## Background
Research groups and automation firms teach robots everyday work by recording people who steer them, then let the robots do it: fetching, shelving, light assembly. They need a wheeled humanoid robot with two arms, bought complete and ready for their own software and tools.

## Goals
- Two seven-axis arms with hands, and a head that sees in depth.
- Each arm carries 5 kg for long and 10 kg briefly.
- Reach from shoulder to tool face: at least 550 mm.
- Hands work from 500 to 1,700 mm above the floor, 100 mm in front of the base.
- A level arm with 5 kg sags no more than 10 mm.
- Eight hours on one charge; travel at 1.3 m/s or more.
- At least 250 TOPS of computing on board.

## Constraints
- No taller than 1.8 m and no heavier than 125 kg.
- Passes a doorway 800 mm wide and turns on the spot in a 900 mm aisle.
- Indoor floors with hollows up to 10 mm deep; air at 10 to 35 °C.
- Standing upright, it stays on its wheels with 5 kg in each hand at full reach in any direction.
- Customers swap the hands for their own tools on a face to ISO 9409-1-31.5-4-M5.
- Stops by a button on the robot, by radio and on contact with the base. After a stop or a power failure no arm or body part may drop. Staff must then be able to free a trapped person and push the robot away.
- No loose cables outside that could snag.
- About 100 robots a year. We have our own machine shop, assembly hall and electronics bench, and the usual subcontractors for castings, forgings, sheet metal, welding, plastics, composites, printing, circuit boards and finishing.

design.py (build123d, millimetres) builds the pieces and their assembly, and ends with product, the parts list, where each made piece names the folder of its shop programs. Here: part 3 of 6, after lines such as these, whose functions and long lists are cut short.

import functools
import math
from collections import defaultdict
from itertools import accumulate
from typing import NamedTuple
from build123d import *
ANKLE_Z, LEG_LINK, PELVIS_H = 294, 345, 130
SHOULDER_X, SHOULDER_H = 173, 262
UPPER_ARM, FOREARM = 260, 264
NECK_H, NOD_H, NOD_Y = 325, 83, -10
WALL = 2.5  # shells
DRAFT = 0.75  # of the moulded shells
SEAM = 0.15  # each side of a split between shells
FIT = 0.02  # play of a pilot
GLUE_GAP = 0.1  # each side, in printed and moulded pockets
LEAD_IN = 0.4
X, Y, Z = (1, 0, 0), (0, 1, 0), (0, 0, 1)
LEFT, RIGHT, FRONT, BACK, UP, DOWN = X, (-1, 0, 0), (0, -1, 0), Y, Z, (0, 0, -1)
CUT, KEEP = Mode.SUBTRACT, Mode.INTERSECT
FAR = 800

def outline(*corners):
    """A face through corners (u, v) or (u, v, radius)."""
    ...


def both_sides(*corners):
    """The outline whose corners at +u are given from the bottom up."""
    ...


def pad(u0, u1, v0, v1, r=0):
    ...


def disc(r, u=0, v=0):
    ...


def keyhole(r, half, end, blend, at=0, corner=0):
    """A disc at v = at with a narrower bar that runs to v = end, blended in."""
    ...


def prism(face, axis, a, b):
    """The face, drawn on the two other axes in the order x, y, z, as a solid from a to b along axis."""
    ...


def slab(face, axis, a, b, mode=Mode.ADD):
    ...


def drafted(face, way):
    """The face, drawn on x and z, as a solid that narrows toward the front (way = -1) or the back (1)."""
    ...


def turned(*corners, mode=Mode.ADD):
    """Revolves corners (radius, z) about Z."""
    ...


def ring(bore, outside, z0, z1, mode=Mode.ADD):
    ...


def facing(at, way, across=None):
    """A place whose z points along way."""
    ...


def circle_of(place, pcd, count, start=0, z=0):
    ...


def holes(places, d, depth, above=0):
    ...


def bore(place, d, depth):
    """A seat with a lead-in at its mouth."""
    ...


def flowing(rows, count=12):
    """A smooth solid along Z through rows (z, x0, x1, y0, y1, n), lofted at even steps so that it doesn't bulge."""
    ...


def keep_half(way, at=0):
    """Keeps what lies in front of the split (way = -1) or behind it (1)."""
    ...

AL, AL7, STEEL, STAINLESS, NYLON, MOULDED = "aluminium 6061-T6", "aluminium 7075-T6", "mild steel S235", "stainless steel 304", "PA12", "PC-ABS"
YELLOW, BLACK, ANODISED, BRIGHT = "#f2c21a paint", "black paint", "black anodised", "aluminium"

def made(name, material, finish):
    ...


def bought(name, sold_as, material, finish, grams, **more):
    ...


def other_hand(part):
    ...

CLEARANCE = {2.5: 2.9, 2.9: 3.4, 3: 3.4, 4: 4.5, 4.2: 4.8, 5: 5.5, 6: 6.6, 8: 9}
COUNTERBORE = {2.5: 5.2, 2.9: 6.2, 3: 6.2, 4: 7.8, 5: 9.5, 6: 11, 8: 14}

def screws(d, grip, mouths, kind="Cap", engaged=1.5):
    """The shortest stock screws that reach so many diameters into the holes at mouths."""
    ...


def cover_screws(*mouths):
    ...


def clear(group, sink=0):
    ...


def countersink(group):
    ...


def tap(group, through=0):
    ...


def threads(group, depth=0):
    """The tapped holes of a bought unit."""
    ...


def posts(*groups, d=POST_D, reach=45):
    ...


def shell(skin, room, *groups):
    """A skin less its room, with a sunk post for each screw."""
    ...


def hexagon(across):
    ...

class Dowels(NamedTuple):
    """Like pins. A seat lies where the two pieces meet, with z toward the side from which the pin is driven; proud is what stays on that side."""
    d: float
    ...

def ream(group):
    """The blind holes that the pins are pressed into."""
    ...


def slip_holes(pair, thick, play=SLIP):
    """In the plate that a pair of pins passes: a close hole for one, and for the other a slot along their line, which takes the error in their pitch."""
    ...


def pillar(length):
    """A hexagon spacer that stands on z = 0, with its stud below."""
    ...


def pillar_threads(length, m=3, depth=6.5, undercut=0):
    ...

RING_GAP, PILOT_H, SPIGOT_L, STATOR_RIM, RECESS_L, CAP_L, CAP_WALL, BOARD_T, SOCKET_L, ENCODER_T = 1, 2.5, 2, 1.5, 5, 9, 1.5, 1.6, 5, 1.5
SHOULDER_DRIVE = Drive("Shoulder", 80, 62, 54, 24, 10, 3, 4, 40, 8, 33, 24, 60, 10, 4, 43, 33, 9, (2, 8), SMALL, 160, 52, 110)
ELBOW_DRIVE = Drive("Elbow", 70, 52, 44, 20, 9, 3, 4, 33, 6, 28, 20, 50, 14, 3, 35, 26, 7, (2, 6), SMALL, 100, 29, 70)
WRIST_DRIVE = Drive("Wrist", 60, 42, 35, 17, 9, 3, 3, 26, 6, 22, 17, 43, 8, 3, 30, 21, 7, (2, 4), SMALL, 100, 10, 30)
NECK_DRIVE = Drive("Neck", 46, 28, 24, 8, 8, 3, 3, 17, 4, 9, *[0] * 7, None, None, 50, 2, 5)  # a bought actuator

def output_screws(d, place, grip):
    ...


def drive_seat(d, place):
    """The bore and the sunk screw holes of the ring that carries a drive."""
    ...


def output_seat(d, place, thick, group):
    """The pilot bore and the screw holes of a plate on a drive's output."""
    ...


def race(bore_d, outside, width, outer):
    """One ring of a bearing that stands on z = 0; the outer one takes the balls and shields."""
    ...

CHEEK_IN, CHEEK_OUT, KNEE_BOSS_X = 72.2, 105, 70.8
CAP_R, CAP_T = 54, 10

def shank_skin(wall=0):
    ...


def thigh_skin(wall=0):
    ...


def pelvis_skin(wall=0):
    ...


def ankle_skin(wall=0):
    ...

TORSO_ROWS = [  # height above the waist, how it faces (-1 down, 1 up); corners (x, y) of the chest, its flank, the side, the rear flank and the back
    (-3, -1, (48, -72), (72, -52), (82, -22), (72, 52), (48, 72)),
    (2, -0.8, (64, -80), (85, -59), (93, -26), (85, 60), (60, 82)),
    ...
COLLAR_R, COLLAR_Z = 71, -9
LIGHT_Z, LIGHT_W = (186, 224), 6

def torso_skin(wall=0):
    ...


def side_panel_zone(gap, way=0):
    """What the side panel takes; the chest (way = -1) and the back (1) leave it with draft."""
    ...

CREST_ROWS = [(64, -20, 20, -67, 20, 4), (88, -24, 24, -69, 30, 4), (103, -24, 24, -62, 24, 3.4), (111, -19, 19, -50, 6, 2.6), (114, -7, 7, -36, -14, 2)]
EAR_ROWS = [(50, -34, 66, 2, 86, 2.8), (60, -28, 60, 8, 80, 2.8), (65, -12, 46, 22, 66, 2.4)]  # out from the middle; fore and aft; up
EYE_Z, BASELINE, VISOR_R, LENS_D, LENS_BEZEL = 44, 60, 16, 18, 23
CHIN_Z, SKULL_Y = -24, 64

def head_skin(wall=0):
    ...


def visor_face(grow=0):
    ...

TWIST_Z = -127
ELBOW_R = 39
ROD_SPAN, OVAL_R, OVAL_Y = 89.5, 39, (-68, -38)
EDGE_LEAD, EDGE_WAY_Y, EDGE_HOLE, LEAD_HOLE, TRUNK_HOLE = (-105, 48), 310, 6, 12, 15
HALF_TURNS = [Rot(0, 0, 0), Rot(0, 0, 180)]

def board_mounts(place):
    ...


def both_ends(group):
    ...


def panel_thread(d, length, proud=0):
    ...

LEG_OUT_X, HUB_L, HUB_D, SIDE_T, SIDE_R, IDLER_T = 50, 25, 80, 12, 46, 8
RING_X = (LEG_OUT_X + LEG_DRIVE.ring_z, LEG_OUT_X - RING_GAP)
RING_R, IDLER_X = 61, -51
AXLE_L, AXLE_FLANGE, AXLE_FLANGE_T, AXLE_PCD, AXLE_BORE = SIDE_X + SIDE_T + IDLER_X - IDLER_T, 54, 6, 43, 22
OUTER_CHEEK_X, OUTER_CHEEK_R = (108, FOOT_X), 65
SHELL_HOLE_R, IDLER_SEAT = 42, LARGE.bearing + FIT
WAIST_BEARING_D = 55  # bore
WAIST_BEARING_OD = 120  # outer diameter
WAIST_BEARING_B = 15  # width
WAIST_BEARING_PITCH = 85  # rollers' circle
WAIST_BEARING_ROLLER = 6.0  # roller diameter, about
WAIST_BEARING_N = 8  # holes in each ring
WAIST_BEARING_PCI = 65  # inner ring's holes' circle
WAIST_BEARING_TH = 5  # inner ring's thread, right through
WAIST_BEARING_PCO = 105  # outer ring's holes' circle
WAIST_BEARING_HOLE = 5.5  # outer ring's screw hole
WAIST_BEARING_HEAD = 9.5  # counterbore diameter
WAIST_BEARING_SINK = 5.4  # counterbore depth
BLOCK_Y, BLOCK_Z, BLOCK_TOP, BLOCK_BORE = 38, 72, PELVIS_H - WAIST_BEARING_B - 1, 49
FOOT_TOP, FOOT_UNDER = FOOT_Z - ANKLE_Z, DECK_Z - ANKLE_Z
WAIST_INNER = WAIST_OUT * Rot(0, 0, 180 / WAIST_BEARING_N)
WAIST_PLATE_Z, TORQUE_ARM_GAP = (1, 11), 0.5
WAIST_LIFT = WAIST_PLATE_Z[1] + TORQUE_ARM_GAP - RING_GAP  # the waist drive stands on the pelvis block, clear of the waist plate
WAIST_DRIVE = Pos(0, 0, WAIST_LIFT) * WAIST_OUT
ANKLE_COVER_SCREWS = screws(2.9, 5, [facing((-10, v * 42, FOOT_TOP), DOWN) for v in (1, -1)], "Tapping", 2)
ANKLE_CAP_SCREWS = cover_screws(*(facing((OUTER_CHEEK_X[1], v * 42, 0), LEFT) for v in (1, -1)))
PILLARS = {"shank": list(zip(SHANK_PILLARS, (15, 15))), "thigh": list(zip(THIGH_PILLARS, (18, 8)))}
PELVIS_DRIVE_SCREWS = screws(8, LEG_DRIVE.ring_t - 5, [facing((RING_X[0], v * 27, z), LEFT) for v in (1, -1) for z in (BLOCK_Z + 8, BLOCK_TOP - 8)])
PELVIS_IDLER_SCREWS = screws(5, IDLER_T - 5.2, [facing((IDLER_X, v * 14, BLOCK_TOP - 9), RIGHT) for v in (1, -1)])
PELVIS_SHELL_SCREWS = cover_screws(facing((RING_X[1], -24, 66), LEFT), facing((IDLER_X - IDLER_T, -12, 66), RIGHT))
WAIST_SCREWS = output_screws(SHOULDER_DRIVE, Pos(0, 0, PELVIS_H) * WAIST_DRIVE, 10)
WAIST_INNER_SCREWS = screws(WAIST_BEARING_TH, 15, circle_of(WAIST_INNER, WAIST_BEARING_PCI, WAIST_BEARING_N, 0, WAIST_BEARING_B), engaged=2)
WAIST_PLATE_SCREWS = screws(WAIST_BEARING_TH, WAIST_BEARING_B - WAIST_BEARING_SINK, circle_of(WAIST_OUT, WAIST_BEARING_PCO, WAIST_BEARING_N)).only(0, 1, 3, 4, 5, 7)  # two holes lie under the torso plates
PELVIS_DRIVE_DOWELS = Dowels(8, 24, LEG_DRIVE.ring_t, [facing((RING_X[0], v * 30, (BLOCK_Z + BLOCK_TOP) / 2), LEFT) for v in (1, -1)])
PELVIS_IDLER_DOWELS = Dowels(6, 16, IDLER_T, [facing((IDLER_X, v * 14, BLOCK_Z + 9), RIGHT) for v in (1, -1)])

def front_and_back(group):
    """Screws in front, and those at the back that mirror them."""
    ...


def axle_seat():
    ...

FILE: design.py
@made("Pelvis idler side", AL, ANODISED)
def make_pelvis_idler_side():
    with BuildPart() as plate:
        slab(keyhole(32, 22, BLOCK_TOP, 30, corner=3), X, IDLER_X - IDLER_T, IDLER_X)
        axle_seat()
        clear(PELVIS_IDLER_SCREWS, 5.2)
        slip_holes(PELVIS_IDLER_DOWELS, IDLER_T)
        tap(front_and_back(PELVIS_SHELL_SCREWS.only(1)), IDLER_T)
    return plate.part


@made("Pelvis block", AL, ANODISED)
def make_pelvis_block():
    """Its land carries the waist bearing's inner ring, and its spigot reaches through that to the drive's output."""
    plan, land = pad(IDLER_X, RING_X[0], -BLOCK_Y, BLOCK_Y, 2), PELVIS_H - WAIST_BEARING_B
    inner = WAIST_INNER_SCREWS.seen_from(Pos(0, 0, -PELVIS_H))
    with BuildPart() as block:
        slab(plan, Z, BLOCK_Z, BLOCK_TOP)
        slab((plan & disc((WAIST_BEARING_PITCH - WAIST_BEARING_ROLLER) / 2)).face(), Z, BLOCK_TOP, land)
        slab(disc((WAIST_BEARING_D - FIT) / 2), Z, land, PELVIS_H)
        slab(disc(SHOULDER_DRIVE.output / 2), Z, PELVIS_H, PELVIS_H + WAIST_LIFT)
        holes([facing((0, 0, BLOCK_Z), DOWN)], BLOCK_BORE, PELVIS_H + WAIST_LIFT - BLOCK_Z - WAIST_SCREWS.grip)
        slab(pad(IDLER_X, 0, -6.5, 6.5), Z, BLOCK_Z, BLOCK_Z + 13, CUT)  # way for the trunk
        output_seat(SHOULDER_DRIVE, Pos(0, 0, PELVIS_H) * WAIST_DRIVE, WAIST_SCREWS.grip, WAIST_SCREWS)
        clear(inner, land - BLOCK_Z - inner.grip)
        tap(PELVIS_DRIVE_SCREWS)
        tap(PELVIS_IDLER_SCREWS)
        ream(PELVIS_DRIVE_DOWELS)
        ream(PELVIS_IDLER_DOWELS)
    return block.part


WAIST_RING = "bolted crossed roller bearing 55 x 120 x 15, static 29.5 kN"  # takes the torso's tilting moment off the waist gear: 170 N m, of the 410 that it bears for long


@bought("Waist bearing outer ring", WAIST_RING, "bearing steel", "ground steel", 631)
def make_waist_bearing_outer_ring():
    p, h, c = WAIST_BEARING_PITCH / 2, WAIST_BEARING_ROLLER * 0.707, WAIST_BEARING_B / 2
    with BuildPart() as ring:
        with BuildSketch(Plane.XZ):
            with BuildLine():  # the V is the rollers' track
                Polyline((p + 0.25, 0), (WAIST_BEARING_OD / 2, 0), (WAIST_BEARING_OD / 2, WAIST_BEARING_B), (p + 0.25, WAIST_BEARING_B), (p + 0.25, c + h), (p + 0.25 + h, c), (p + 0.25, c - h), close=True)
            make_face()
        revolve(axis=Axis.Z)
        chamfer(ring.edges().filter_by(GeomType.CIRCLE).group_by(SortBy.RADIUS)[-1], WAIST_BEARING_B * 0.05)
        with Locations((0, 0, WAIST_BEARING_B)):
            with PolarLocations(WAIST_BEARING_PCO / 2, WAIST_BEARING_N):
                CounterBoreHole(WAIST_BEARING_HOLE / 2, WAIST_BEARING_HEAD / 2, WAIST_BEARING_SINK)
    return ring.part


@bought("Waist bearing inner ring", WAIST_RING, "bearing steel", "ground steel", 369, threads=threads(WAIST_INNER_SCREWS.seen_from(WAIST_INNER), WAIST_BEARING_B))
def make_waist_bearing_inner_ring():
    p, h, c = WAIST_BEARING_PITCH / 2, WAIST_BEARING_ROLLER * 0.707, WAIST_BEARING_B / 2
    with BuildPart() as ring:
        with BuildSketch(Plane.XZ):
            with BuildLine():
                Polyline((WAIST_BEARING_D / 2, 0), (p - 0.25, 0), (p - 0.25, c - h), (p, c - h), (p + h, c), (p, c + h), (p - 0.25, c + h), (p - 0.25, WAIST_BEARING_B), (WAIST_BEARING_D / 2, WAIST_BEARING_B), close=True)
            make_face()
        revolve(axis=Axis.Z)
        chamfer(ring.edges().filter_by(GeomType.CIRCLE).group_by(SortBy.RADIUS)[0], WAIST_BEARING_B * 0.05)
        with PolarLocations(WAIST_BEARING_PCI / 2, WAIST_BEARING_N):
            Cylinder(WAIST_BEARING_TH / 2, 2 * WAIST_BEARING_B, mode=Mode.SUBTRACT)  # tapped through
    return ring.part


@made("Ankle cover", NYLON, BLACK)
def make_ankle_cover():
    with BuildPart() as cover:
        shell(ankle_skin(), ankle_skin(WALL))
        for mouth in ANKLE_COVER_SCREWS.mouths:
            slab(disc(4.5, mouth.position.X, mouth.position.Y), Z, FOOT_TOP, FOOT_TOP + 12)
        tap(ANKLE_COVER_SCREWS)
    return cover.part


def shell_screws(link):
    return screws(3, WALL + 0.05, [seat * Pos(0, 0, length) for group, length in PILLARS[link] for seat in group.seats], "Countersunk")

@bought("Short pillar", "hexagon spacer M3 x 8, male and female", "steel", "zinc steel", 1.6, threads=pillar_threads(8))
def make_short_pillar():
    return pillar(8)


@bought("Middle pillar", "hexagon spacer M3 x 15, male and female", "steel", "zinc steel", 3, threads=pillar_threads(15))
def make_middle_pillar():
    return pillar(15)


@bought("Long pillar", "hexagon spacer M3 x 18, male and female", "steel", "zinc steel", 3.6, threads=pillar_threads(18))
def make_long_pillar():
    return pillar(18)


@functools.cache
def shank_moulding():
    with BuildPart() as half:
        shell(shank_skin(), shank_skin(WALL))
        slab(disc(SHELL_HOLE_R, 0, LEG_LINK), X, -FAR, FAR, CUT)
        slab(disc(SHELL_HOLE_R), X, -CHEEK_IN, CHEEK_IN, CUT)
        slab(disc(AXLE_FLANGE / 2 + 2), X, -FAR, FAR, CUT)
        keep_half(-1)
    return half.part


@made("Shank shell", MOULDED, YELLOW)
def make_shank_shell():
    with BuildPart() as half:
        add(shank_moulding())
        countersink(shell_screws("shank"))
    return half.part


@functools.cache
def thigh_moulding():
    with BuildPart() as half:
        shell(thigh_skin(), thigh_skin(WALL))
        for z in (0, LEG_LINK):
            slab(disc(SHELL_HOLE_R, 0, z), X, -FAR, FAR, CUT)
        keep_half(-1)
    return half.part


@made("Thigh shell", MOULDED, YELLOW)
def make_thigh_shell():
    with BuildPart() as half:
        add(thigh_moulding())
        countersink(shell_screws("thigh"))
    return half.part


@functools.cache
def pelvis_shell():
    with BuildPart() as half:
        shell(pelvis_skin(), pelvis_skin(WALL), PELVIS_SHELL_SCREWS)
        slab(disc(SHELL_HOLE_R), X, -FAR, FAR, CUT)
        keep_half(-1)
    return half.part


@made("Pelvis front shell", NYLON, BLACK)
def make_pelvis_front_shell():
    return pelvis_shell()


@made("Pelvis back shell", NYLON, BLACK)
def make_pelvis_back_shell():
    return other_hand(pelvis_shell())


def cap_dish():
    turned((0, CAP_T), (CAP_R - 8, CAP_T, 6), (CAP_R, 2), (CAP_R, 0), (CAP_R - 3, 0), (CAP_R - 9, CAP_T - WALL), (0, CAP_T - WALL))


@made("Joint cap", NYLON, BLACK)
def make_joint_cap():
    r, catch, clip_t, clip_angle = SHELL_HOLE_R - 0.1, -WALL - 0.6, 1.8, 30
    with BuildPart() as cap:
        cap_dish()
        clip = outline((r - clip_t - 1, CAP_T - 2), (r, CAP_T - 2), (r, catch), (r + 0.9, catch), (r - 0.3, catch - 3), (r - clip_t, catch - 3), (r - clip_t, CAP_T - 5))
        with PolarLocations(0, 4, 45 - clip_angle / 2):
            add(Solid.revolve(Plane.XZ * clip, clip_angle, Axis.Z))
    return cap.part


@made("Ankle cap", NYLON, BLACK)
def make_ankle_cap():
    group = ANKLE_CAP_SCREWS.seen_from(facing((OUTER_CHEEK_X[1], 0, 0), LEFT))
    with BuildPart() as cap:
        cap_dish()
        add(posts(group, reach=CAP_T - group.grip - 1))
        clear(group, CAP_T)
    return cap.part


# ---------------------------------------------------------------- torso
FRAME_Y, FRAME_T = 46, 6
WAIST_PLATE_X, NECK_PLATE_X = 66, 52
PITCH_OUT_X = 120
SHOULDER_PLATE_X = (PITCH_OUT_X + SHOULDER_DRIVE.ring_z, PITCH_OUT_X - RING_GAP)
NECK_PLATE_Z = (NECK_H + NECK_DRIVE.ring_z, NECK_H - RING_GAP)
TORQUE_ARM_R, TORQUE_EYES, EYE_R, EYE_T, LEAF_W, NECK_HALF = 40.5, (60, 38), 6, 3, 6, 8
PITCH_OUT = facing((PITCH_OUT_X, 0, SHOULDER_H), LEFT, DOWN)
YAW_OUT = facing((0, 0, NECK_H), UP, BACK)
COMPUTER, COMPUTER_SIZE = facing((0, -FRAME_Y - FRAME_T, 162), FRONT), (120, 96, 40)
FAN, FAN_SIZE, FAN_T, FAN_HOLES, FAN_LEAD = facing((0, -FRAME_Y - FRAME_T, 62), FRONT), 60, 15, 50, (16, 104)
FAN_WAY = facing((FAN_LEAD[0], -FRAME_Y - FRAME_T, FAN_LEAD[1]), FRONT)
CHEST_BOARD = facing((0, FRAME_Y, 162), FRONT)
STOP_BUTTON, STOP_D = facing((0, 108.1, 238), (0, 120, 7)), 16
ARM_BUTTONS, ARM_BUTTON_L = [STOP_BUTTON * Pos(u * 45, 0, 0) for u in (1, -1)], 26  # one hand presses, and the other holds the arm
ARM_HOLE_R, NECK_HOLE_R = 49, 29
VENT_W, VENT_PITCH, INTAKE, OUTLET = 4.5, 8, (27, 38, 7), (46, 260, 5)  # half length, lowest slot, number

FRAME_SPOTS = {"waist": [(x, sum(WAIST_PLATE_Z) / 2) for x in (-52, -30, 30, 52)], "neck": [(x, sum(NECK_PLATE_Z) / 2) for x in (-30, 30)],
               **{side: [(u * sum(SHOULDER_PLATE_X) / 2, z) for z in (214, 274)] for u, side in ((1, "left "), (-1, "right "))}}
FRAME_SCREWS = {plate: screws(4, FRAME_T, [facing((x, -FRAME_Y, z), FRONT) for x, z in spots], engaged=1.5 if plate in ("waist", "neck") else 2.5) for plate, spots in FRAME_SPOTS.items()}
SPRING_PIN_D, SPRING_PIN_L, SPRING_PIN_WALL, SPRING_PIN_CHAMFER, SPRING_PIN_SLOT = 4, 16, 0.8, 0.75, 0.48
SHOULDER_PINS = {side: Dowels(SPRING_PIN_D, SPRING_PIN_L, FRAME_T, [facing((u * sum(SHOULDER_PLATE_X) / 2, -FRAME_Y, z), FRONT, LEFT) for z in (205, 253)])
                 for u, side in ((1, "left "), (-1, "right "))}  # they carry the arm's moment in shear: 1 kN each with 100 N at the hand, of the 5.6 kN that they bear
TORQUE_ARM_SCREWS = screws(6, EYE_T, [Pos(TORQUE_EYES[0], v * TORQUE_EYES[1], WAIST_PLATE_Z[1]) for v in (1, -1)])
COMPUTER_SCREWS = screws(4, FRAME_T, [COMPUTER * facing((u * 55, -u * 42, 0), DOWN) for u in (1, -1)])
FAN_SCREWS = screws(4, FAN_T, [FAN * Pos(u * FAN_HOLES / 2, u * FAN_HOLES / 2, 0) for u in (1, -1)], engaged=1.2)
CHEST_SCREWS = screws(4.2, FRAME_T, [facing((u * x, -FRAME_Y - FRAME_T, z), BACK) for u in (1, -1) for x, z in ((54, 24), (100, 202))], "Tapping", 2)
BACK_SCREWS = cover_screws(*(facing((u * x, FRAME_Y + FRAME_T, z), BACK) for u in (1, -1) for x, z in ((53, 44), (82, 206))))
SIDE_PANEL_SCREWS = cover_screws(*(facing((SHOULDER_PLATE_X[1], v * 22, 204), LEFT) for v in (1, -1)))


@made("Waist plate", AL, ANODISED)
def make_waist_plate():
    plan = pad(-WAIST_PLATE_X, WAIST_PLATE_X, -FRAME_Y, FRAME_Y, 3)
    with BuildPart() as plate:
        slab(plan, Z, *WAIST_PLATE_Z)
        slab((plan & disc(WAIST_BEARING_OD / 2)).face(), Z, 0, WAIST_PLATE_Z[0])  # land for the bearing's outer ring
        slab(disc((WAIST_BEARING_PITCH + WAIST_BEARING_ROLLER) / 2 - 1), Z, 0, WAIST_PLATE_Z[0], CUT)
        slab(disc(SHOULDER_DRIVE.output / 2 + 2), Z, *WAIST_PLATE_Z, CUT)
        tap(WAIST_PLATE_SCREWS, WAIST_PLATE_Z[1])
        tap(TORQUE_ARM_SCREWS, WAIST_PLATE_Z[1])
        tap(both_ends(FRAME_SCREWS["waist"]))
    return plate.part


@made("Torque arm", AL7, ANODISED)
def make_torque_arm():
    """All that holds the waist drive's housing. Its two leaves take the torque along their length, and bend every other way (0.9 kN/mm upright),
    so that the gear's bearing and the waist bearing can't strain each other."""
    (x, y), low = TORQUE_EYES, WAIST_LIFT + RING_GAP
    top = WAIST_PLATE_Z[1] + EYE_T
    with BuildPart() as arm:
        slab(disc(TORQUE_ARM_R), Z, low, low + SHOULDER_DRIVE.ring_t)
        slab(swap(both_sides((TORQUE_ARM_R - 8, TORQUE_ARM_R / 2), (NECK_HALF, x - 2 * LEAF_W, 4), (NECK_HALF, x - LEAF_W / 2, 3), (y, x - LEAF_W / 2), (y, x + LEAF_W / 2))), Z, low, top)
        for v in (1, -1):
            slab(swap(Pos(0, x) * swap(keyhole(EYE_R, LEAF_W / 2, v * y / 2, 7, at=v * y))), Z, low, top)
            slab(disc(EYE_R, x, v * y), Z, WAIST_PLATE_Z[1], low)
        drive_seat(SHOULDER_DRIVE, WAIST_DRIVE)
        clear(TORQUE_ARM_SCREWS)
    return arm.part


@made("Shoulder plate", AL, ANODISED)
def make_shoulder_plate():
    with BuildPart() as plate:
        slab(both_sides((FRAME_Y, 196, 3), (FRAME_Y, SHOULDER_H + 42, 22)), X, *SHOULDER_PLATE_X)
        drive_seat(SHOULDER_DRIVE, PITCH_OUT)
        tap(front_and_back(FRAME_SCREWS["left "]))
        holes(front_and_back(SHOULDER_PINS["left "]).seats, SPRING_PIN_D, SPRING_PIN_L - FRAME_T + 1)
        tap(SIDE_PANEL_SCREWS, SHOULDER_DRIVE.ring_t)
    return plate.part


@made("Neck plate", AL, ANODISED)
def make_neck_plate():
    with BuildPart() as plate:
        slab(pad(-NECK_PLATE_X, NECK_PLATE_X, -FRAME_Y, FRAME_Y, 8), Z, *NECK_PLATE_Z)
        drive_seat(NECK_DRIVE, YAW_OUT)
        tap(both_ends(FRAME_SCREWS["neck"]))
    return plate.part


@made("Torso plate", AL, ANODISED)
def make_torso_plate():
    edge, y0, y1 = SHOULDER_PLATE_X[1] - 1, -FRAME_Y - FRAME_T, -FRAME_Y
    with BuildPart() as plate:
        slab(both_sides((WAIST_PLATE_X - 1, WAIST_PLATE_Z[0], 6), (WAIST_PLATE_X - 1, 100, 80), (edge, 200, 20), (edge, 283, 8), (44, NECK_PLATE_Z[1], 20)), Y, y0, y1)
        slab(both_sides((84, 220, 10), (92, 276, 10), (30, 304, 20)), Y, y0, y1, CUT)
        slab(pad(-34, 34, 136, 188, 8), Y, y0, y1, CUT)
        holes([FAN], FAN_SIZE - 4, FRAME_T)
        holes([FAN_WAY], LEAD_HOLE, FRAME_T)
        for group in (*FRAME_SCREWS.values(), COMPUTER_SCREWS, CHEST_SCREWS):
            clear(group)
        for pair in SHOULDER_PINS.values():
            holes(pair.seats, SPRING_PIN_D, 0, FRAME_T)
        tap(BACK_SCREWS.seen_from(HALF_TURNS[1]), FRAME_T)
        tap(FAN_SCREWS, FRAME_T)
        tap(board_mounts(HALF_TURNS[1] * CHEST_BOARD), FRAME_T)
    return plate.part


@bought("Spring pin", "slotted spring pin ISO 8752 4 x 16, heavy duty, 11.24 kN", "spring steel", "blackened steel", 0.93)
def make_spring_pin():
    """Its slot faces +x, and is turned into the line of the load."""
    r, inner, nose = SPRING_PIN_D / 2, SPRING_PIN_D / 2 - SPRING_PIN_WALL, (SPRING_PIN_D - SPRING_PIN_WALL) / 2
    with BuildPart() as pin:
        turned((inner, 0), (nose, 0), (r, -SPRING_PIN_CHAMFER), (r, SPRING_PIN_CHAMFER - SPRING_PIN_L), (nose, -SPRING_PIN_L), (inner, -SPRING_PIN_L))
        slab(pad(0, SPRING_PIN_D, -SPRING_PIN_SLOT / 2, SPRING_PIN_SLOT / 2), Z, -SPRING_PIN_L, 0, CUT)
    return pin.part


@bought("Computer", "embedded computer 150 TOPS with heat sink, fan and network switch, 24 V 45 W", "aluminium", "dark grey paint", 720, threads=threads(COMPUTER_SCREWS.seen_from(COMPUTER)))
def make_computer():
    w, h, d = COMPUTER_SIZE
    with BuildPart() as case:
        slab(pad(-w / 2, w / 2, -h / 2, h / 2, 4), Z, 0, d)
        with Locations((0, 0, d)), GridLocations(10, 1, 11, 1):
            Box(6, h, 24, mode=CUT)
        tap(COMPUTER_SCREWS.seen_from(COMPUTER))
    return case.part


@bought("Fan", "fan 60 x 60 x 15, 24 V 2 W", "PBT-GF30", "black plastic", 45)
def make_fan():
    half = FAN_SIZE / 2
    with BuildPart() as fan:
        slab(pad(-half, half, -half, half, 4), Z, 0, FAN_T)
        ring(26, FAN_SIZE - 3, 0, FAN_T, CUT)
        with Locations((0, 0, FAN_T / 2)), PolarLocations(20.5, 7):
            Box(17.5, 11, 1, rotation=(35, 0, 0))
        holes([Pos(u * FAN_HOLES / 2, v * FAN_HOLES / 2, FAN_T) for u in (1, -1) for v in (1, -1)], CLEARANCE[4], FAN_T)
    return fan.part


@bought("Stop button", "emergency stop button for a 16 mm hole, two opening contacts", "PC", "#c0281e plastic", 25, threads=panel_thread(STOP_D, 12))
def make_stop_button():
    with BuildPart() as button:
        turned((0, -24), (7, -24), (7, -12), (STOP_D / 2, -12), (STOP_D / 2, 0), (10, 0), (10, 4), (7, 4), (7, 8), (14, 9), (14, 16, 5), (0, 16))
    return button.part


@bought("Arm release button", "flush push button for a 16 mm hole, spring return, one closing contact, 24 V 3 A", "stainless steel 304", "bright steel", 16, threads=panel_thread(STOP_D, 15))
def make_arm_release_button():
    with BuildPart() as button:
        turned((0, -ARM_BUTTON_L), (7, -ARM_BUTTON_L), (7, -15), (STOP_D / 2, -15), (STOP_D / 2, 0), (9, 0), (9, 1), (8, 2), (6, 2), (6, 2.3), (0, 2.3))
    return button.part


@bought("Stop button nut", "panel nut M16 x 1", "brass", "nickel", 4, threads=[{"male": False, "d": STOP_D, "pitch": 1, "from": [0, 0, 0], "to": [0, 0, 4]}])
def make_stop_button_nut():
    with BuildPart() as nut:
        slab(hexagon(20), Z, 0, 4)
        Hole(STOP_D / 2)
    return nut.part


def bosses(places, d, start=0):
    """Cones along the pull, from each place out through the skin."""
    return [place * Pos(0, 0, start) * Solid.make_cone(d / 2, d / 2 + 80 * math.tan(math.radians(DRAFT)), 80) for place in places]


@functools.cache
def torso_outside(way):
    with BuildPart() as half:
        add(torso_skin())
        slab(disc(COLLAR_R), Z, COLLAR_Z, 0)
        if way > 0:
            add(bosses(BACK_SCREWS.seats, COUNTERBORE[3]), mode=CUT)
        keep_half(way)
    return half.part


def torso_half(way, roots):
    add(torso_outside(way))
    add(torso_skin(WALL).cut(*roots), mode=CUT)
    slab(disc(COLLAR_R - WALL), Z, COLLAR_Z, WAIST_PLATE_Z[0], CUT)
    slab(disc(NECK_HOLE_R), Z, NECK_H, FAR, CUT)
    add([side_panel_zone(0, way), side_panel_zone(0, way).mirror(Plane.YZ)], mode=CUT)


def light_face(grow=0):
    return pad(-LIGHT_W / 2 - grow, LIGHT_W / 2 + grow, LIGHT_Z[0] - grow, LIGHT_Z[1] + grow, LIGHT_W / 2 - 0.5)


@made("Chest shell", MOULDED, YELLOW)
def make_chest_shell():
    with BuildPart() as chest:
        torso_half(-1, bosses([mouth * Rot(180, 0, 0) for mouth in CHEST_SCREWS.mouths], 8.5))
        tap(CHEST_SCREWS)
        for mouth, depth in zip(CHEST_SCREWS.mouths, (31, 24) * 2):  # cored down to the wall
            add(mouth * Solid.make_cone(1.3, 1.6, depth, Plane.XY.offset(-depth)), mode=CUT)
        slab(light_face(GLUE_GAP), Y, -150, -100, CUT)
    return chest.part


@made("Back shell", MOULDED, YELLOW)
def make_back_shell():
    with BuildPart() as back:
        z, mouth = FAN.position.Z, FRAME_Y + FRAME_T + FAN_T + 0.5
        frame = lambda half, way: drafted(pad(-half, half, z - half, z + half, 6), way)
        duct = frame(FAN_SIZE / 2 + 2, -1).cut(frame(FAN_SIZE / 2 + 2.3, 1), prism(pad(-FAR, FAR, -FAR, FAR), Y, -FAR, mouth))  # the rear fan draws only outside air
        torso_half(1, [*bosses(BACK_SCREWS.mouths, COUNTERBORE[3] + 4), duct])
        clear(BACK_SCREWS)
        for button in (STOP_BUTTON, *ARM_BUTTONS):
            slab(disc(STOP_D / 2 + 0.3, button.position.X, button.position.Z), Y, 80, 130, CUT)
        for half, lowest, count in (INTAKE, OUTLET):  # air in below and out above
            for level in range(lowest, lowest + count * VENT_PITCH, VENT_PITCH):
                slab(pad(-half, half, level - VENT_W / 2, level + VENT_W / 2, VENT_W / 2), Y, 80, 130, CUT)
    return back.part


@made("Left side panel", NYLON, BLACK)
def make_left_side_panel():
    with BuildPart() as panel:
        shell(torso_skin() & side_panel_zone(1.4), torso_skin(WALL), SIDE_PANEL_SCREWS)
        slab(disc(ARM_HOLE_R, 0, SHOULDER_H), X, 0, FAR, CUT)
    return panel.part


@made("Right side panel", NYLON, BLACK)
def make_right_side_panel():
    return other_hand(make_left_side_panel())


@bought("Light strip", "LED light bar 38 x 6, 24 V 0.5 W", "PC", "white plastic", 3)
def make_light_strip():
    with BuildPart() as strip:
        slab(light_face(), Y, -150, -108)
        add(torso_skin(), mode=KEEP)
    return strip.part


# ---------------------------------------------------------------- neck and head
NOD_OUT_X, YOKE_FLANGE_T, YOKE_HALF, NECK_SLEEVE_R, NECK_SLEEVE_Z = 21, 6, 13, 27, (10, 55)
NOD_OUT = facing((NOD_OUT_X, NOD_Y, NOD_H), LEFT, DOWN)
NOD_FACE = facing((NOD_OUT_X, 0, 0), LEFT, DOWN)
SHELF_Z, SHELF_X, STEREO_Y, STEREO_SIZE = (26, 32), 44, -54, (82, 22, 24)
YAW_SCREWS = output_screws(NECK_DRIVE, facing((0, 0, 0), UP, BACK), YOKE_FLANGE_T)
NOD_SCREWS = output_screws(NECK_DRIVE, NOD_FACE, 6)
NECK_SLEEVE_SCREWS = cover_screws(*(facing((NOD_OUT_X - RING_GAP, 0, z), LEFT) for z in (18, 44)))
STEREO_SCREWS = screws(3, SHELF_Z[1] - SHELF_Z[0], [facing((u * 32, STEREO_Y + 12, SHELF_Z[1]), DOWN) for u in (1, -1)])
FACE_SCREWS = screws(2.9, 3, [facing((u * SHELF_X, 26, SHELF_Z[1] + 1), (u, 0, 0)) for u in (1, -1)], "Tapping", 2)
SKULL_SCREWS = screws(2.9, 3, [facing((u * 24, 44, SHELF_Z[1] + 1), BACK) for u in (1, -1)], "Tapping", 2)


@made("Neck yoke", AL7, ANODISED)
def make_neck_yoke():
    outer, r = NOD_OUT_X - RING_GAP, NECK_DRIVE.outside / 2 + 1
    with BuildPart() as yoke:
        slab(outline((-YOKE_HALF - 1, -YOKE_HALF, YOKE_HALF), (outer, -YOKE_HALF), (outer, YOKE_HALF), (-YOKE_HALF - 1, YOKE_HALF, YOKE_HALF)), Z, 0, YOKE_FLANGE_T)
        slab(outline((YOKE_HALF, 0), (YOKE_HALF, NOD_H + r, r - 1), (NOD_Y - r, NOD_H + r, r - 1), (NOD_Y - r, NOD_H - 14, 16), (-YOKE_HALF, NOD_H - 30, 10), (-YOKE_HALF, 0)), X, outer - NECK_DRIVE.ring_t, outer)
        output_seat(NECK_DRIVE, Pos(), YOKE_FLANGE_T, YAW_SCREWS)
        drive_seat(NECK_DRIVE, NOD_OUT)
        tap(NECK_SLEEVE_SCREWS, NECK_DRIVE.ring_t)
    return yoke.part


@made("Neck sleeve", NYLON, BLACK)
def make_neck_sleeve():
    r, (low, top), collar = NECK_SLEEVE_R, NECK_SLEEVE_Z, TORSO_ROWS[-1][0] - NECK_H + 1
    with BuildPart() as sleeve:
        turned((0, low), (r, low), (r, collar), (r + 6, collar), (r + 6, collar + 9, 2), (r, collar + 9), (r, top - 7), (r + 3, top), (0, top))
        add(prism(disc(r - 2.2), Z, low, top).cut(*posts(NECK_SLEEVE_SCREWS)), mode=CUT)
        clear(NECK_SLEEVE_SCREWS, 10)
    return sleeve.part


@made("Head frame", NYLON, BLACK)
def make_head_frame():
    with BuildPart() as frame:
        slab(both_sides((15, -15, 14), (26, SHELF_Z[1])), X, NOD_OUT_X, NOD_OUT_X + NOD_SCREWS.grip)
        slab(pad(-SHELF_X, SHELF_X, STEREO_Y + 4, 44, 10), Z, *SHELF_Z)
        slab(pad(-SHELF_X, SHELF_X, 20, 44, 10), Z, SHELF_Z[0], SHELF_Z[1] + 7)
        slab(pad(-14, 12, -20, 19, 6), Z, *SHELF_Z, CUT)
        output_seat(NECK_DRIVE._replace(pilot=NECK_DRIVE.pilot + 0.3), NOD_FACE, NOD_SCREWS.grip, NOD_SCREWS)
        clear(STEREO_SCREWS)
        tap(FACE_SCREWS)
        tap(SKULL_SCREWS)
    return frame.part


@bought("Stereo camera", "stereo camera, 60 mm baseline, M12 lenses, 24 V 3 W", "aluminium and glass", "black plastic", 110, threads=threads(STEREO_SCREWS))
def make_stereo_camera():
    w, d, h = STEREO_SIZE
    with BuildPart() as camera:
        slab(pad(-w / 2, w / 2, SHELF_Z[1], SHELF_Z[1] + h, 4), Y, STEREO_Y, STEREO_Y + d)
        for u in (1, -1):
            slab(disc(7, u * BASELINE / 2, EYE_Z), Y, STEREO_Y - 12, STEREO_Y)
            holes([facing((u * BASELINE / 2, STEREO_Y - 12, EYE_Z), FRONT)], 9, 1)
        tap(STEREO_SCREWS)
    return camera.part


@functools.cache
def head_shell():
    ear = facing((0, 0, 0), LEFT, BACK) * flowing(EAR_ROWS, 6)
    with BuildPart() as body:
        shell(head_skin().fuse(flowing(CREST_ROWS, 9), ear, ear.mirror(Plane.YZ)), head_skin(WALL), FACE_SCREWS, SKULL_SCREWS)
        slab(pad(-FAR, FAR, -FAR, CHIN_Z), Y, -FAR, FAR, CUT)
    return body.part


def skull_zone(gap):
    """The black back of the head, with the roots of its posts."""
    return prism(pad(-FAR, FAR, -FAR, FAR), Y, SKULL_Y + gap, FAR).fuse(prism(pad(-31, 31, 24, 42), Y, 43 + gap, SKULL_Y + 1))


@made("Face shell", NYLON, YELLOW)
def make_face_shell():
    with BuildPart() as face:
        add(head_shell())
        add(skull_zone(-SEAM), mode=CUT)
        slab(visor_face(GLUE_GAP), Y, -FAR, -30, CUT)
        slab(pad(-31, 31, CHIN_Z - 5, CHIN_Z + 3, 3), Y, -FAR, 0, CUT)
    return face.part


@made("Skull shell", NYLON, BLACK)
def make_skull_shell():
    with BuildPart() as skull:
        add(head_shell())
        add(skull_zone(SEAM), mode=KEEP)
        for u in (1, -1):  # the horns behind the jaw
            horn = outline((26, CHIN_Z - 0.5), (28, CHIN_Z - 16, 5), (SKULL_Y + 5, CHIN_Z - 6, 4), (SKULL_Y + 5, CHIN_Z + 14), (SKULL_Y + SEAM, CHIN_Z + 14), (SKULL_Y + SEAM, CHIN_Z - 0.5))
            slab(horn, X, u * 34, u * 43)
    return skull.part


@made("Visor", "resin", "dark grey paint")
def make_visor():
    with BuildPart() as visor:
        slab(visor_face(), Y, -100, -30)
        add(head_skin(), mode=KEEP)
        add(head_skin(WALL), mode=CUT)
        holes([facing((u * BASELINE / 2, -100, EYE_Z), FRONT) for u in (1, -1)], LENS_D, 70)
        for u in (1, -1):
            add(prism(disc(LENS_BEZEL / 2, u * BASELINE / 2, EYE_Z), Y, -100, -30).cut(head_skin(0.8)), mode=CUT)
    return visor.part


# ---------------------------------------------------------------- arm, drawn as the left one
FLANGE_X, FLANGE_T = PITCH_OUT_X - SHOULDER_X, 11
ROLL_Y, ROLL_CHEEK_T, ROLL_PAD_T, RIB_Z = -43, 8, 4, -43
RIB_STEPS, WING_X, WING_T = ((0, 7), (29, 13)), 35, 11  # inside the cheek: from what half width, how thick; outside it the wings step back
ELBOW_X, ELBOW_CHEEK_T, ELBOW_PADS, STEM_FLANGE_T = 32, 8, ((-72, 6), (-123, 4)), 8  # pads: down to what height, how thick
STEM_HALF, STEM_FLANGE_R, STEM_BAR_X, STEM_GROOVE = 18, 23, 12.3, (20.5, 13, 22)  # groove for a screw and its key: floor, width, width at the head
CUFF_Z, CUFF_FLANGE_T, CUFF_HAUNCH = -124, 7, (-19, 12.5)  # haunch: how far in, how deep
CRANK_FACE_Y, GROOVE_W = -49, 9
PIVOT_BEARING, WRIST_FLANGE_Y = (40, 51, 5), (-38, -31)
PIVOT_SEAT, NIP = PIVOT_BEARING[1] + FIT, 0.1  # both seats are shorter than the rings, which may be 0.075 under size, so that retainer and crank clamp them
SWING_X, SWING_CHEEK_T, STRUT_T, TOOL_Z, TOOL_T, TOOL_R = 33, 6, 9, -82, 7, 23
TOOL_PCD, TOOL_PILOT = 31.5, 20  # tool flange ISO 9409-1-31.5-4-M5
CABLE_SLOT, HUB_BORE, STRUT_Y = 6, 14, (3, 20)
TOOL_NOTCH_Y, ADAPTER_NOTCH_Y = 21, 14  # the oval cover swings over the flange's middle, so the hand's cable comes in aslant from behind
CUFF_Y, CUFF_RAMP_Z = (-2, 26), (-38, -54)  # the cuff's front, and the inside of its back, where that cable runs behind the strut
CUFF_TIE = (12, -49)  # x and z of the tie that holds the cable to the cuff
PITCH_FACE = facing((FLANGE_X, 0, 0), LEFT, BACK)
ROLL_OUT, ROLL_FACE = facing((0, ROLL_Y, 0), FRONT, RIGHT), facing((0, ROLL_Y, 0), FRONT, DOWN)
TWIST_OUT = facing((0, 0, TWIST_Z), DOWN, FRONT)
ELBOW_OUT, ELBOW_FACE = facing((ELBOW_X, 0, -UPPER_ARM), LEFT, UP), facing((ELBOW_X, 0, 0), LEFT, UP)
CUFF_OUT = facing((0, 0, CUFF_Z), DOWN, LEFT)
CRANK_OUT, PIVOT_FACE = facing((0, CRANK_FACE_Y, ROD_SPAN - FOREARM), FRONT, UP), facing((0, CRANK_FACE_Y, 0), FRONT, LEFT)
SWING_OUT = facing((SWING_X, 0, 0), LEFT, FRONT)
TOOL_FACE = facing((0, 0, TOOL_Z), DOWN)
TOOL_DOWEL, DOWEL_D, DOWEL_L = TOOL_FACE * Pos(-TOOL_PCD / 2, 0, 0), 5, 10
CRANK_Y, CRANK_Z = 11, (-46, -60)  # how far, and where, the strut of the tool bracket steps back
THROW, CRANK_D, CRANK_T, CRANK_BOSS, RETAINER_T, RETAINER_PCD = 19.5, 50, 9, (43, 2), 1.5, 56
CRANK_PIN, CRANK_PIN_STUB, CRANK_PIN_HEAD, WRIST_ROD_T, ROD_EYE, ROD_PLAY = 8, (6, 7), (10, 1.2), 6, (10, 14), 0.2
CRANK_PINS = circle_of(Pos(), 2 * THROW, 2, 0, CRANK_T)
DRIVING_CRANK = CRANK_OUT * Rot(0, 0, 90)

PITCH_SCREWS = output_screws(SHOULDER_DRIVE, PITCH_FACE, FLANGE_T - 4.2)
ROLL_SCREWS = output_screws(SHOULDER_DRIVE, ROLL_FACE, ROLL_CHEEK_T - 4.2)
TWIST_SCREWS = output_screws(ELBOW_DRIVE, TWIST_OUT, STEM_FLANGE_T)
ELBOW_SCREWS = output_screws(ELBOW_DRIVE, ELBOW_FACE, ELBOW_CHEEK_T - 4.2)
CUFF_SCREWS = output_screws(WRIST_DRIVE, CUFF_OUT, CUFF_FLANGE_T)
CRANK_SCREWS = output_screws(WRIST_DRIVE, Pos(), CRANK_T - 3.2)
PIVOT_SCREWS = output_screws(WRIST_DRIVE, PIVOT_FACE * Pos(0, 0, CRANK_FACE_Y - WRIST_FLANGE_Y[0]), CRANK_SCREWS.grip + WRIST_FLANGE_Y[0] - CRANK_FACE_Y)
RETAINER = Pos(0, 0, -FOREARM) * PIVOT_FACE
RETAINER_SCREWS = screws(2.5, RETAINER_T + NIP, circle_of(RETAINER, RETAINER_PCD, 4, 45, -NIP), engaged=2.5)
SWING_SCREWS = output_screws(WRIST_DRIVE, SWING_OUT, SWING_CHEEK_T - 3.2)
TOOL_SCREWS = screws(5, 3.6, circle_of(TOOL_FACE, TOOL_PCD, 4, 45), engaged=1.25)
TWIST_RING_X = 37
UPPER_SHELL_SCREWS = cover_screws(facing((TWIST_RING_X, -9, TWIST_Z + 6), LEFT))
UPPER_SEAM_SCREWS = screws(2.9, 3, [facing((45, 0, -58), BACK), facing((-43, 0, TWIST_Z + 6), BACK)], "Tapping", 2)
SLEEVE_SCREWS = screws(2.9, 3 + ELBOW_X - RING_GAP - STEM_BAR_X, [facing((STEM_BAR_X, 12, z), LEFT) for z in (-162, -186)], "Tapping", 2)
FORE_SCREWS = screws(2.9, 2 + ELBOW_CHEEK_T + ELBOW_PADS[1][1], [facing((ELBOW_X, v * 21, -84), LEFT) for v in (1, -1)], "Tapping", 2)
OVAL_SCREWS = cover_screws(facing((0, CRANK_FACE_Y + RING_GAP, 53 - FOREARM), FRONT), *(facing((u * 31, CRANK_FACE_Y + 5.5, ROD_SPAN / 2 - FOREARM), (u, 0, 0)) for u in (1, -1)))
CUFF_COVER_SCREWS = cover_screws(*(facing((SWING_X + STRUT_T, sum(STRUT_Y) / 2, z), LEFT) for z in (-27, -37)))


def swap(face):
    """The face with its two axes exchanged."""
    return face.mirror(Plane((0, 0, 0), z_dir=(1, -1, 0)))


@made("Shoulder bracket", AL7, ANODISED)
def make_shoulder_bracket():
    ring_y = (ROLL_Y + RING_GAP, ROLL_Y - SHOULDER_DRIVE.ring_z)
    with BuildPart() as bracket:
        slab(swap(keyhole(29, 22, ring_y[0], 10)), X, FLANGE_X, FLANGE_X + FLANGE_T)
        slab(swap(keyhole(40.5, 22, FLANGE_X, 12)), Y, *ring_y)
        output_seat(SHOULDER_DRIVE, PITCH_FACE, FLANGE_T, PITCH_SCREWS)
        slab(pad(0, 40, -CABLE_SLOT / 2, CABLE_SLOT / 2), X, FLANGE_X, FLANGE_X + FLANGE_T, CUT)
        drive_seat(SHOULDER_DRIVE, ROLL_OUT)
    return bracket.part


@made("Upper arm bracket", AL7, ANODISED)
def make_upper_arm_bracket():
    """Pads on its outer face and a cradle round the twist drive make its cheek stiff."""
    y0, low, half = ROLL_Y - ROLL_CHEEK_T, TWIST_Z + RING_GAP, 17
    ring_top, head = low + ELBOW_DRIVE.ring_t, both_sides((27, low), (27, 27, 27))
    spine = both_sides((half, low), (half, low + 14, 20), (27, -70, 60), (27, 27, 27))
    with BuildPart() as bracket:
        slab(spine, Y, y0, ROLL_Y)
        slab(both_sides((18, -78), (27, -26), (27, 0)), Y, y0 - ROLL_PAD_T, y0)
        slab(disc(SHOULDER_DRIVE.out_pcd / 2 + 4.5), Y, y0 - ROLL_PAD_T, y0, CUT)
        slab((spine & pad(-FAR, FAR, low, RIB_Z)).face(), Y, ROLL_Y, ROLL_Y + RIB_STEPS[0][1])
        cradle = both_sides((WING_X, low), (WING_X, RIB_Z, WING_X - 27))
        slab(cradle, Y, ROLL_Y + RIB_STEPS[1][1] - WING_T, ROLL_Y + RIB_STEPS[1][1])
        slab(pad(-RIB_STEPS[1][0], RIB_STEPS[1][0], ring_top, 0, 10.4), Y, ROLL_Y + RIB_STEPS[0][1], 0, CUT)
        slab(both_sides((WING_X, ROLL_Y + RIB_STEPS[1][1] - WING_T), (WING_X, -28, 10), (TWIST_RING_X, -22, 10), (TWIST_RING_X, TWIST_RING_X, 22)), Z, low, ring_top)
        output_seat(SHOULDER_DRIVE, ROLL_FACE, ROLL_CHEEK_T, ROLL_SCREWS)
        slab(pad(-GROOVE_W / 2, GROOVE_W / 2, -59, -33, GROOVE_W / 2), Y, y0, 0, CUT)  # way for the cable
        slab(pad(-GROOVE_W / 2, GROOVE_W / 2, -59, 0, GROOVE_W / 2), Y, y0 - ROLL_PAD_T, y0, CUT)
        drive_seat(ELBOW_DRIVE, TWIST_OUT)
        tap(both_ends(front_and_back(UPPER_SHELL_SCREWS)))
    return bracket.part

@made("Elbow bracket", AL7, ANODISED)
def make_elbow_bracket():
    """Between its flange and the elbow drum it is a solid bar, stiff in bending and in twist."""
    x0, x1, under = ELBOW_X + ELBOW_DRIVE.ring_z, ELBOW_X - RING_GAP, TWIST_Z - STEM_FLANGE_T
    bar, (floor, narrow, wide) = both_sides((STEM_HALF, -UPPER_ARM), (STEM_HALF, under, STEM_FLANGE_R - STEM_HALF), (STEM_FLANGE_R, under), (STEM_FLANGE_R, TWIST_Z)), STEM_GROOVE
    with BuildPart() as bracket:
        slab(swap(both_sides((STEM_FLANGE_R, -STEM_FLANGE_R, STEM_FLANGE_R), (STEM_FLANGE_R, x1))), Z, under, TWIST_Z)
        slab(keyhole(36, STEM_HALF, TWIST_Z, 24, at=-UPPER_ARM), X, x0, x1)
        slab(bar, X, STEM_BAR_X, x1)
        slab(both_sides((narrow / 2, -UPPER_ARM), (narrow / 2, under - 18, 4), (wide / 2, under - 11, 6.4), (wide / 2, under, 6.4)), X, STEM_BAR_X, floor, CUT)
        slab(disc(ELBOW_R + 1, 0, -UPPER_ARM), X, STEM_BAR_X, x0, CUT)
        output_seat(ELBOW_DRIVE, TWIST_OUT, STEM_FLANGE_T, TWIST_SCREWS)
        drive_seat(ELBOW_DRIVE, ELBOW_OUT)
        clear(front_and_back(SLEEVE_SCREWS))
    return bracket.part


@made("Forearm bracket", AL7, ANODISED)
def make_forearm_bracket():
    """Pads on both sides of the cable's groove make its cheek stiff."""
    x1, low, half = ELBOW_X + ELBOW_CHEEK_T, CUFF_Z + RING_GAP, 18
    cheek = both_sides((half, low), (half, low + 14, 12), (26, -94, 20), (26, 26, 26))
    with BuildPart() as bracket:
        slab(cheek, X, ELBOW_X, x1)
        for end, thick in ELBOW_PADS:
            slab((cheek & pad(-FAR, FAR, end, 0)).face(), X, x1, x1 + thick)
        slab(disc(ELBOW_DRIVE.out_pcd / 2 + 4.5), X, x1, FAR, CUT)
        slab(swap(keyhole(31, half, x1, 12)), Z, low, low + WRIST_DRIVE.ring_t)
        output_seat(ELBOW_DRIVE, ELBOW_FACE, ELBOW_CHEEK_T, ELBOW_SCREWS)
        slab(pad(-GROOVE_W / 2, GROOVE_W / 2, -66, -40, GROOVE_W / 2), X, ELBOW_X, x1, CUT)  # way for the cable
        slab(pad(-GROOVE_W / 2, GROOVE_W / 2, -66, 0, GROOVE_W / 2), X, x1, FAR, CUT)
        drive_seat(WRIST_DRIVE, CUFF_OUT)
        clear(FORE_SCREWS)
    return bracket.part


@made("Wrist frame", AL7, ANODISED)
def make_wrist_frame():
    y0, y1, half, under = CRANK_FACE_Y + RING_GAP, CRANK_FACE_Y - WRIST_DRIVE.ring_z, 21, CUFF_Z - CUFF_FLANGE_T
    with BuildPart() as frame:
        slab(both_sides((half, y0), (half, half, half)), Z, under, CUFF_Z)
        slab(pad(-half, half, y1, CUFF_HAUNCH[0]), Z, under - CUFF_HAUNCH[1], under)
        slab(both_sides((31, -FOREARM - 31, 31), (31, ROD_SPAN - FOREARM + 14, 20), (half, under - CUFF_HAUNCH[1] - 2, 12), (half, CUFF_Z)), Y, y0, y1)
        slab(disc(31, 0, -FOREARM), Y, CRANK_FACE_Y + NIP, y0)
        output_seat(WRIST_DRIVE, CUFF_OUT, CUFF_FLANGE_T, CUFF_SCREWS)
        drive_seat(WRIST_DRIVE, CRANK_OUT)
        bore(RETAINER * Pos(0, 0, -NIP), PIVOT_SEAT, PIVOT_BEARING[2] - NIP)
        holes([RETAINER], PIVOT_BEARING[1] - 4, y1 - CRANK_FACE_Y)
        tap(OVAL_SCREWS.only(0), y1 - y0)
        tap(RETAINER_SCREWS, y1 - CRANK_FACE_Y)
        tap(OVAL_SCREWS.only(1, 2))
    return frame.part


@made("Wrist hub", AL7, BRIGHT)
def make_wrist_hub():
    seat, pilot, low = (PIVOT_BEARING[0] - FIT) / 2, (WRIST_DRIVE.pilot - FIT) / 2, CRANK_FACE_Y - WRIST_FLANGE_Y[0]
    shoulder = -PIVOT_BEARING[2]
    with BuildPart() as hub:
        turned((HUB_BORE / 2, PILOT_H), (pilot - LEAD_IN, PILOT_H), (pilot, PILOT_H - LEAD_IN), (pilot, -NIP), (seat - LEAD_IN, -NIP), (seat, -NIP - LEAD_IN), (seat, shoulder), (seat + 1.5, shoulder), (seat + 1.5, low),
               (pilot, low), (pilot, low - 1.5 + LEAD_IN), (pilot - LEAD_IN, low - 1.5), (HUB_BORE / 2, low - 1.5))
        clear(PIVOT_SCREWS.seen_from(PIVOT_FACE))
    return hub.part


@made("Wrist bracket", AL7, ANODISED)
def make_wrist_bracket():
    x0, x1, half = SWING_X + WRIST_DRIVE.ring_z, SWING_X - RING_GAP, 17
    with BuildPart() as bracket:
        slab(swap(keyhole(19, half, x1, 10)), Y, *WRIST_FLANGE_Y)
        slab(swap(keyhole(30.5, half, WRIST_FLANGE_Y[0], 10)), X, x0, x1)
        slab(disc(WRIST_DRIVE.pilot / 2), Y, *WRIST_FLANGE_Y, CUT)
        slab(pad(-30, 0, -CABLE_SLOT / 2, CABLE_SLOT / 2), Y, *WRIST_FLANGE_Y, CUT)
        tap(PIVOT_SCREWS, WRIST_FLANGE_Y[1] - WRIST_FLANGE_Y[0])
        drive_seat(WRIST_DRIVE, SWING_OUT)
    return bracket.part


def tool_bracket():
    x0, x1, top, (near, far), (knee, shin) = SWING_X + SWING_CHEEK_T, SWING_X + STRUT_T, TOOL_Z + TOOL_T, STRUT_Y, CRANK_Z
    back, tangent = far + CRANK_Y, TOOL_R * math.tan(math.radians(30))
    with BuildPart() as bracket:  # cranked both ways, so that the flange passes under the oval cover
        slab(outline((SWING_X, far), (x0, far), (x0, -19, 7), (x1, -23, 2), (x1, -45, 12), (TOOL_R, top + 1, 10), (TOOL_R, TOOL_Z), (-TOOL_R, TOOL_Z), (-TOOL_R, top), (TOOL_R - 9, top, 6.5), (SWING_X, -42, 8)), Y, -TOOL_R, back)
        slab(outline((-far, far, far), (far, far, far), (far, knee, 8), (back, shin, 8), (back, TOOL_Z), (-TOOL_R, TOOL_Z), (-TOOL_R, top), (near + CRANK_Y, top, 6), (near + CRANK_Y, shin + 2, 8), (near, knee + 2, 8),
                     (near, -far, 6), (-far, -far, 16)), X, -TOOL_R, x1, KEEP)
        slab(outline((-TOOL_R, -TOOL_R, TOOL_R), (x1, -TOOL_R), (x1, back), ((back - tangent) * math.sqrt(3) - TOOL_R, back, 6), (-TOOL_R, tangent, TOOL_R)), Z, TOOL_Z, far, KEEP)
        slab(outline((0, -FAR), (FAR, -FAR), (FAR, 0), (TOOL_R, 0), (TOOL_R, -TOOL_R, TOOL_R - 0.01), (0, -TOOL_R)), Z, TOOL_Z, top, CUT)
        output_seat(WRIST_DRIVE, SWING_OUT, SWING_CHEEK_T, SWING_SCREWS)
        bore(TOOL_FACE, TOOL_PILOT, TOOL_T)
        slab(pad(-CABLE_SLOT / 2, CABLE_SLOT / 2, 0, TOOL_NOTCH_Y, CABLE_SLOT / 2), Z, TOOL_Z, top, CUT)
        holes([TOOL_DOWEL], DOWEL_D, TOOL_T)
        tap(TOOL_SCREWS, TOOL_T + 1)  # one comes out in the strut's foot
        tap(CUFF_COVER_SCREWS, STRUT_T)
    return bracket.part


@made("Left tool bracket", AL7, ANODISED)
def make_left_tool_bracket():
    return tool_bracket()


@made("Right tool bracket", AL7, ANODISED)
def make_right_tool_bracket():
    return other_hand(tool_bracket())


@bought("Tool dowel", "dowel pin 5 h8 x 10", "alloy steel", "bright steel", 1.5)
def make_tool_dowel():
    r = (DOWEL_D - FIT) / 2
    with BuildPart() as pin:
        turned((0, 0), (r - LEAD_IN, 0), (r, LEAD_IN), (r, DOWEL_L - LEAD_IN), (r - LEAD_IN, DOWEL_L), (0, DOWEL_L))
    return pin.part


WRIST_BEARING = "ultra-slim crossed roller bearing 40 x 51 x 5, 2 kN"


@bought("Wrist bearing inner ring", WRIST_BEARING, "bearing steel", "bright steel", 9)
def make_wrist_bearing_inner_ring():
    return race(*PIVOT_BEARING, False)


@bought("Wrist bearing outer ring", WRIST_BEARING, "bearing steel", "bright steel", 21)
def make_wrist_bearing_outer_ring():
    return race(*PIVOT_BEARING, True)


@made("Bearing retainer", STAINLESS, "bright steel")
def make_bearing_retainer():
    """Clamps the wrist bearing's outer ring against the shoulder of its seat."""
    with BuildPart() as retainer:
        ring(PIVOT_BEARING[1] - 4, RETAINER_PCD + 6, 0, RETAINER_T)
        clear(RETAINER_SCREWS.seen_from(RETAINER))
    return retainer.part


@made("Wrist crank", AL7, BRIGHT)
def make_wrist_crank():
    """One on the pitch drive and one on the wrist's hub, where its boss clamps the bearing's inner ring. Two rods make them turn alike."""
    pilot, r, (boss, step) = WRIST_DRIVE.pilot / 2, CRANK_D / 2, CRANK_BOSS
    with BuildPart() as crank:
        turned((pilot + LEAD_IN, 0), (boss / 2, 0), (boss / 2, step), (r, step), (r, CRANK_T - 0.5), (r - 0.5, CRANK_T), (pilot + 0.5, CRANK_T), (pilot, CRANK_T - 0.5), (pilot, LEAD_IN))
        clear(CRANK_SCREWS, CRANK_T - CRANK_SCREWS.grip)
        holes(CRANK_PINS, CRANK_PIN_STUB[0], CRANK_T)
    return crank.part


@made("Crank pin", "steel C45", "blackened steel")
def make_crank_pin():
    (stub, deep), (head, high), r, top = CRANK_PIN_STUB, CRANK_PIN_HEAD, (CRANK_PIN - FIT) / 2, WRIST_ROD_T + 2 * ROD_PLAY
    with BuildPart() as pin:
        turned((0, -deep), (stub / 2 - LEAD_IN, -deep), ((stub + FIT) / 2, LEAD_IN - deep), ((stub + FIT) / 2, 0), (r, 0), (r, top), (head / 2, top), (head / 2, top + high), (0, top + high))
    return pin.part


@made("Wrist rod", AL7, BRIGHT)
def make_wrist_rod():
    """At the drive's peak torque and the end of the range each carries 1.1 kN."""
    hole, eye = ROD_EYE
    with BuildPart() as rod:
        for at in (0, ROD_SPAN):
            slab(keyhole(eye / 2, eye / 4, ROD_SPAN / 2, 8, at=at), Z, 0, WRIST_ROD_T)
        holes([Pos(0, at, WRIST_ROD_T) for at in (0, ROD_SPAN)], hole, WRIST_ROD_T)
    return rod.part
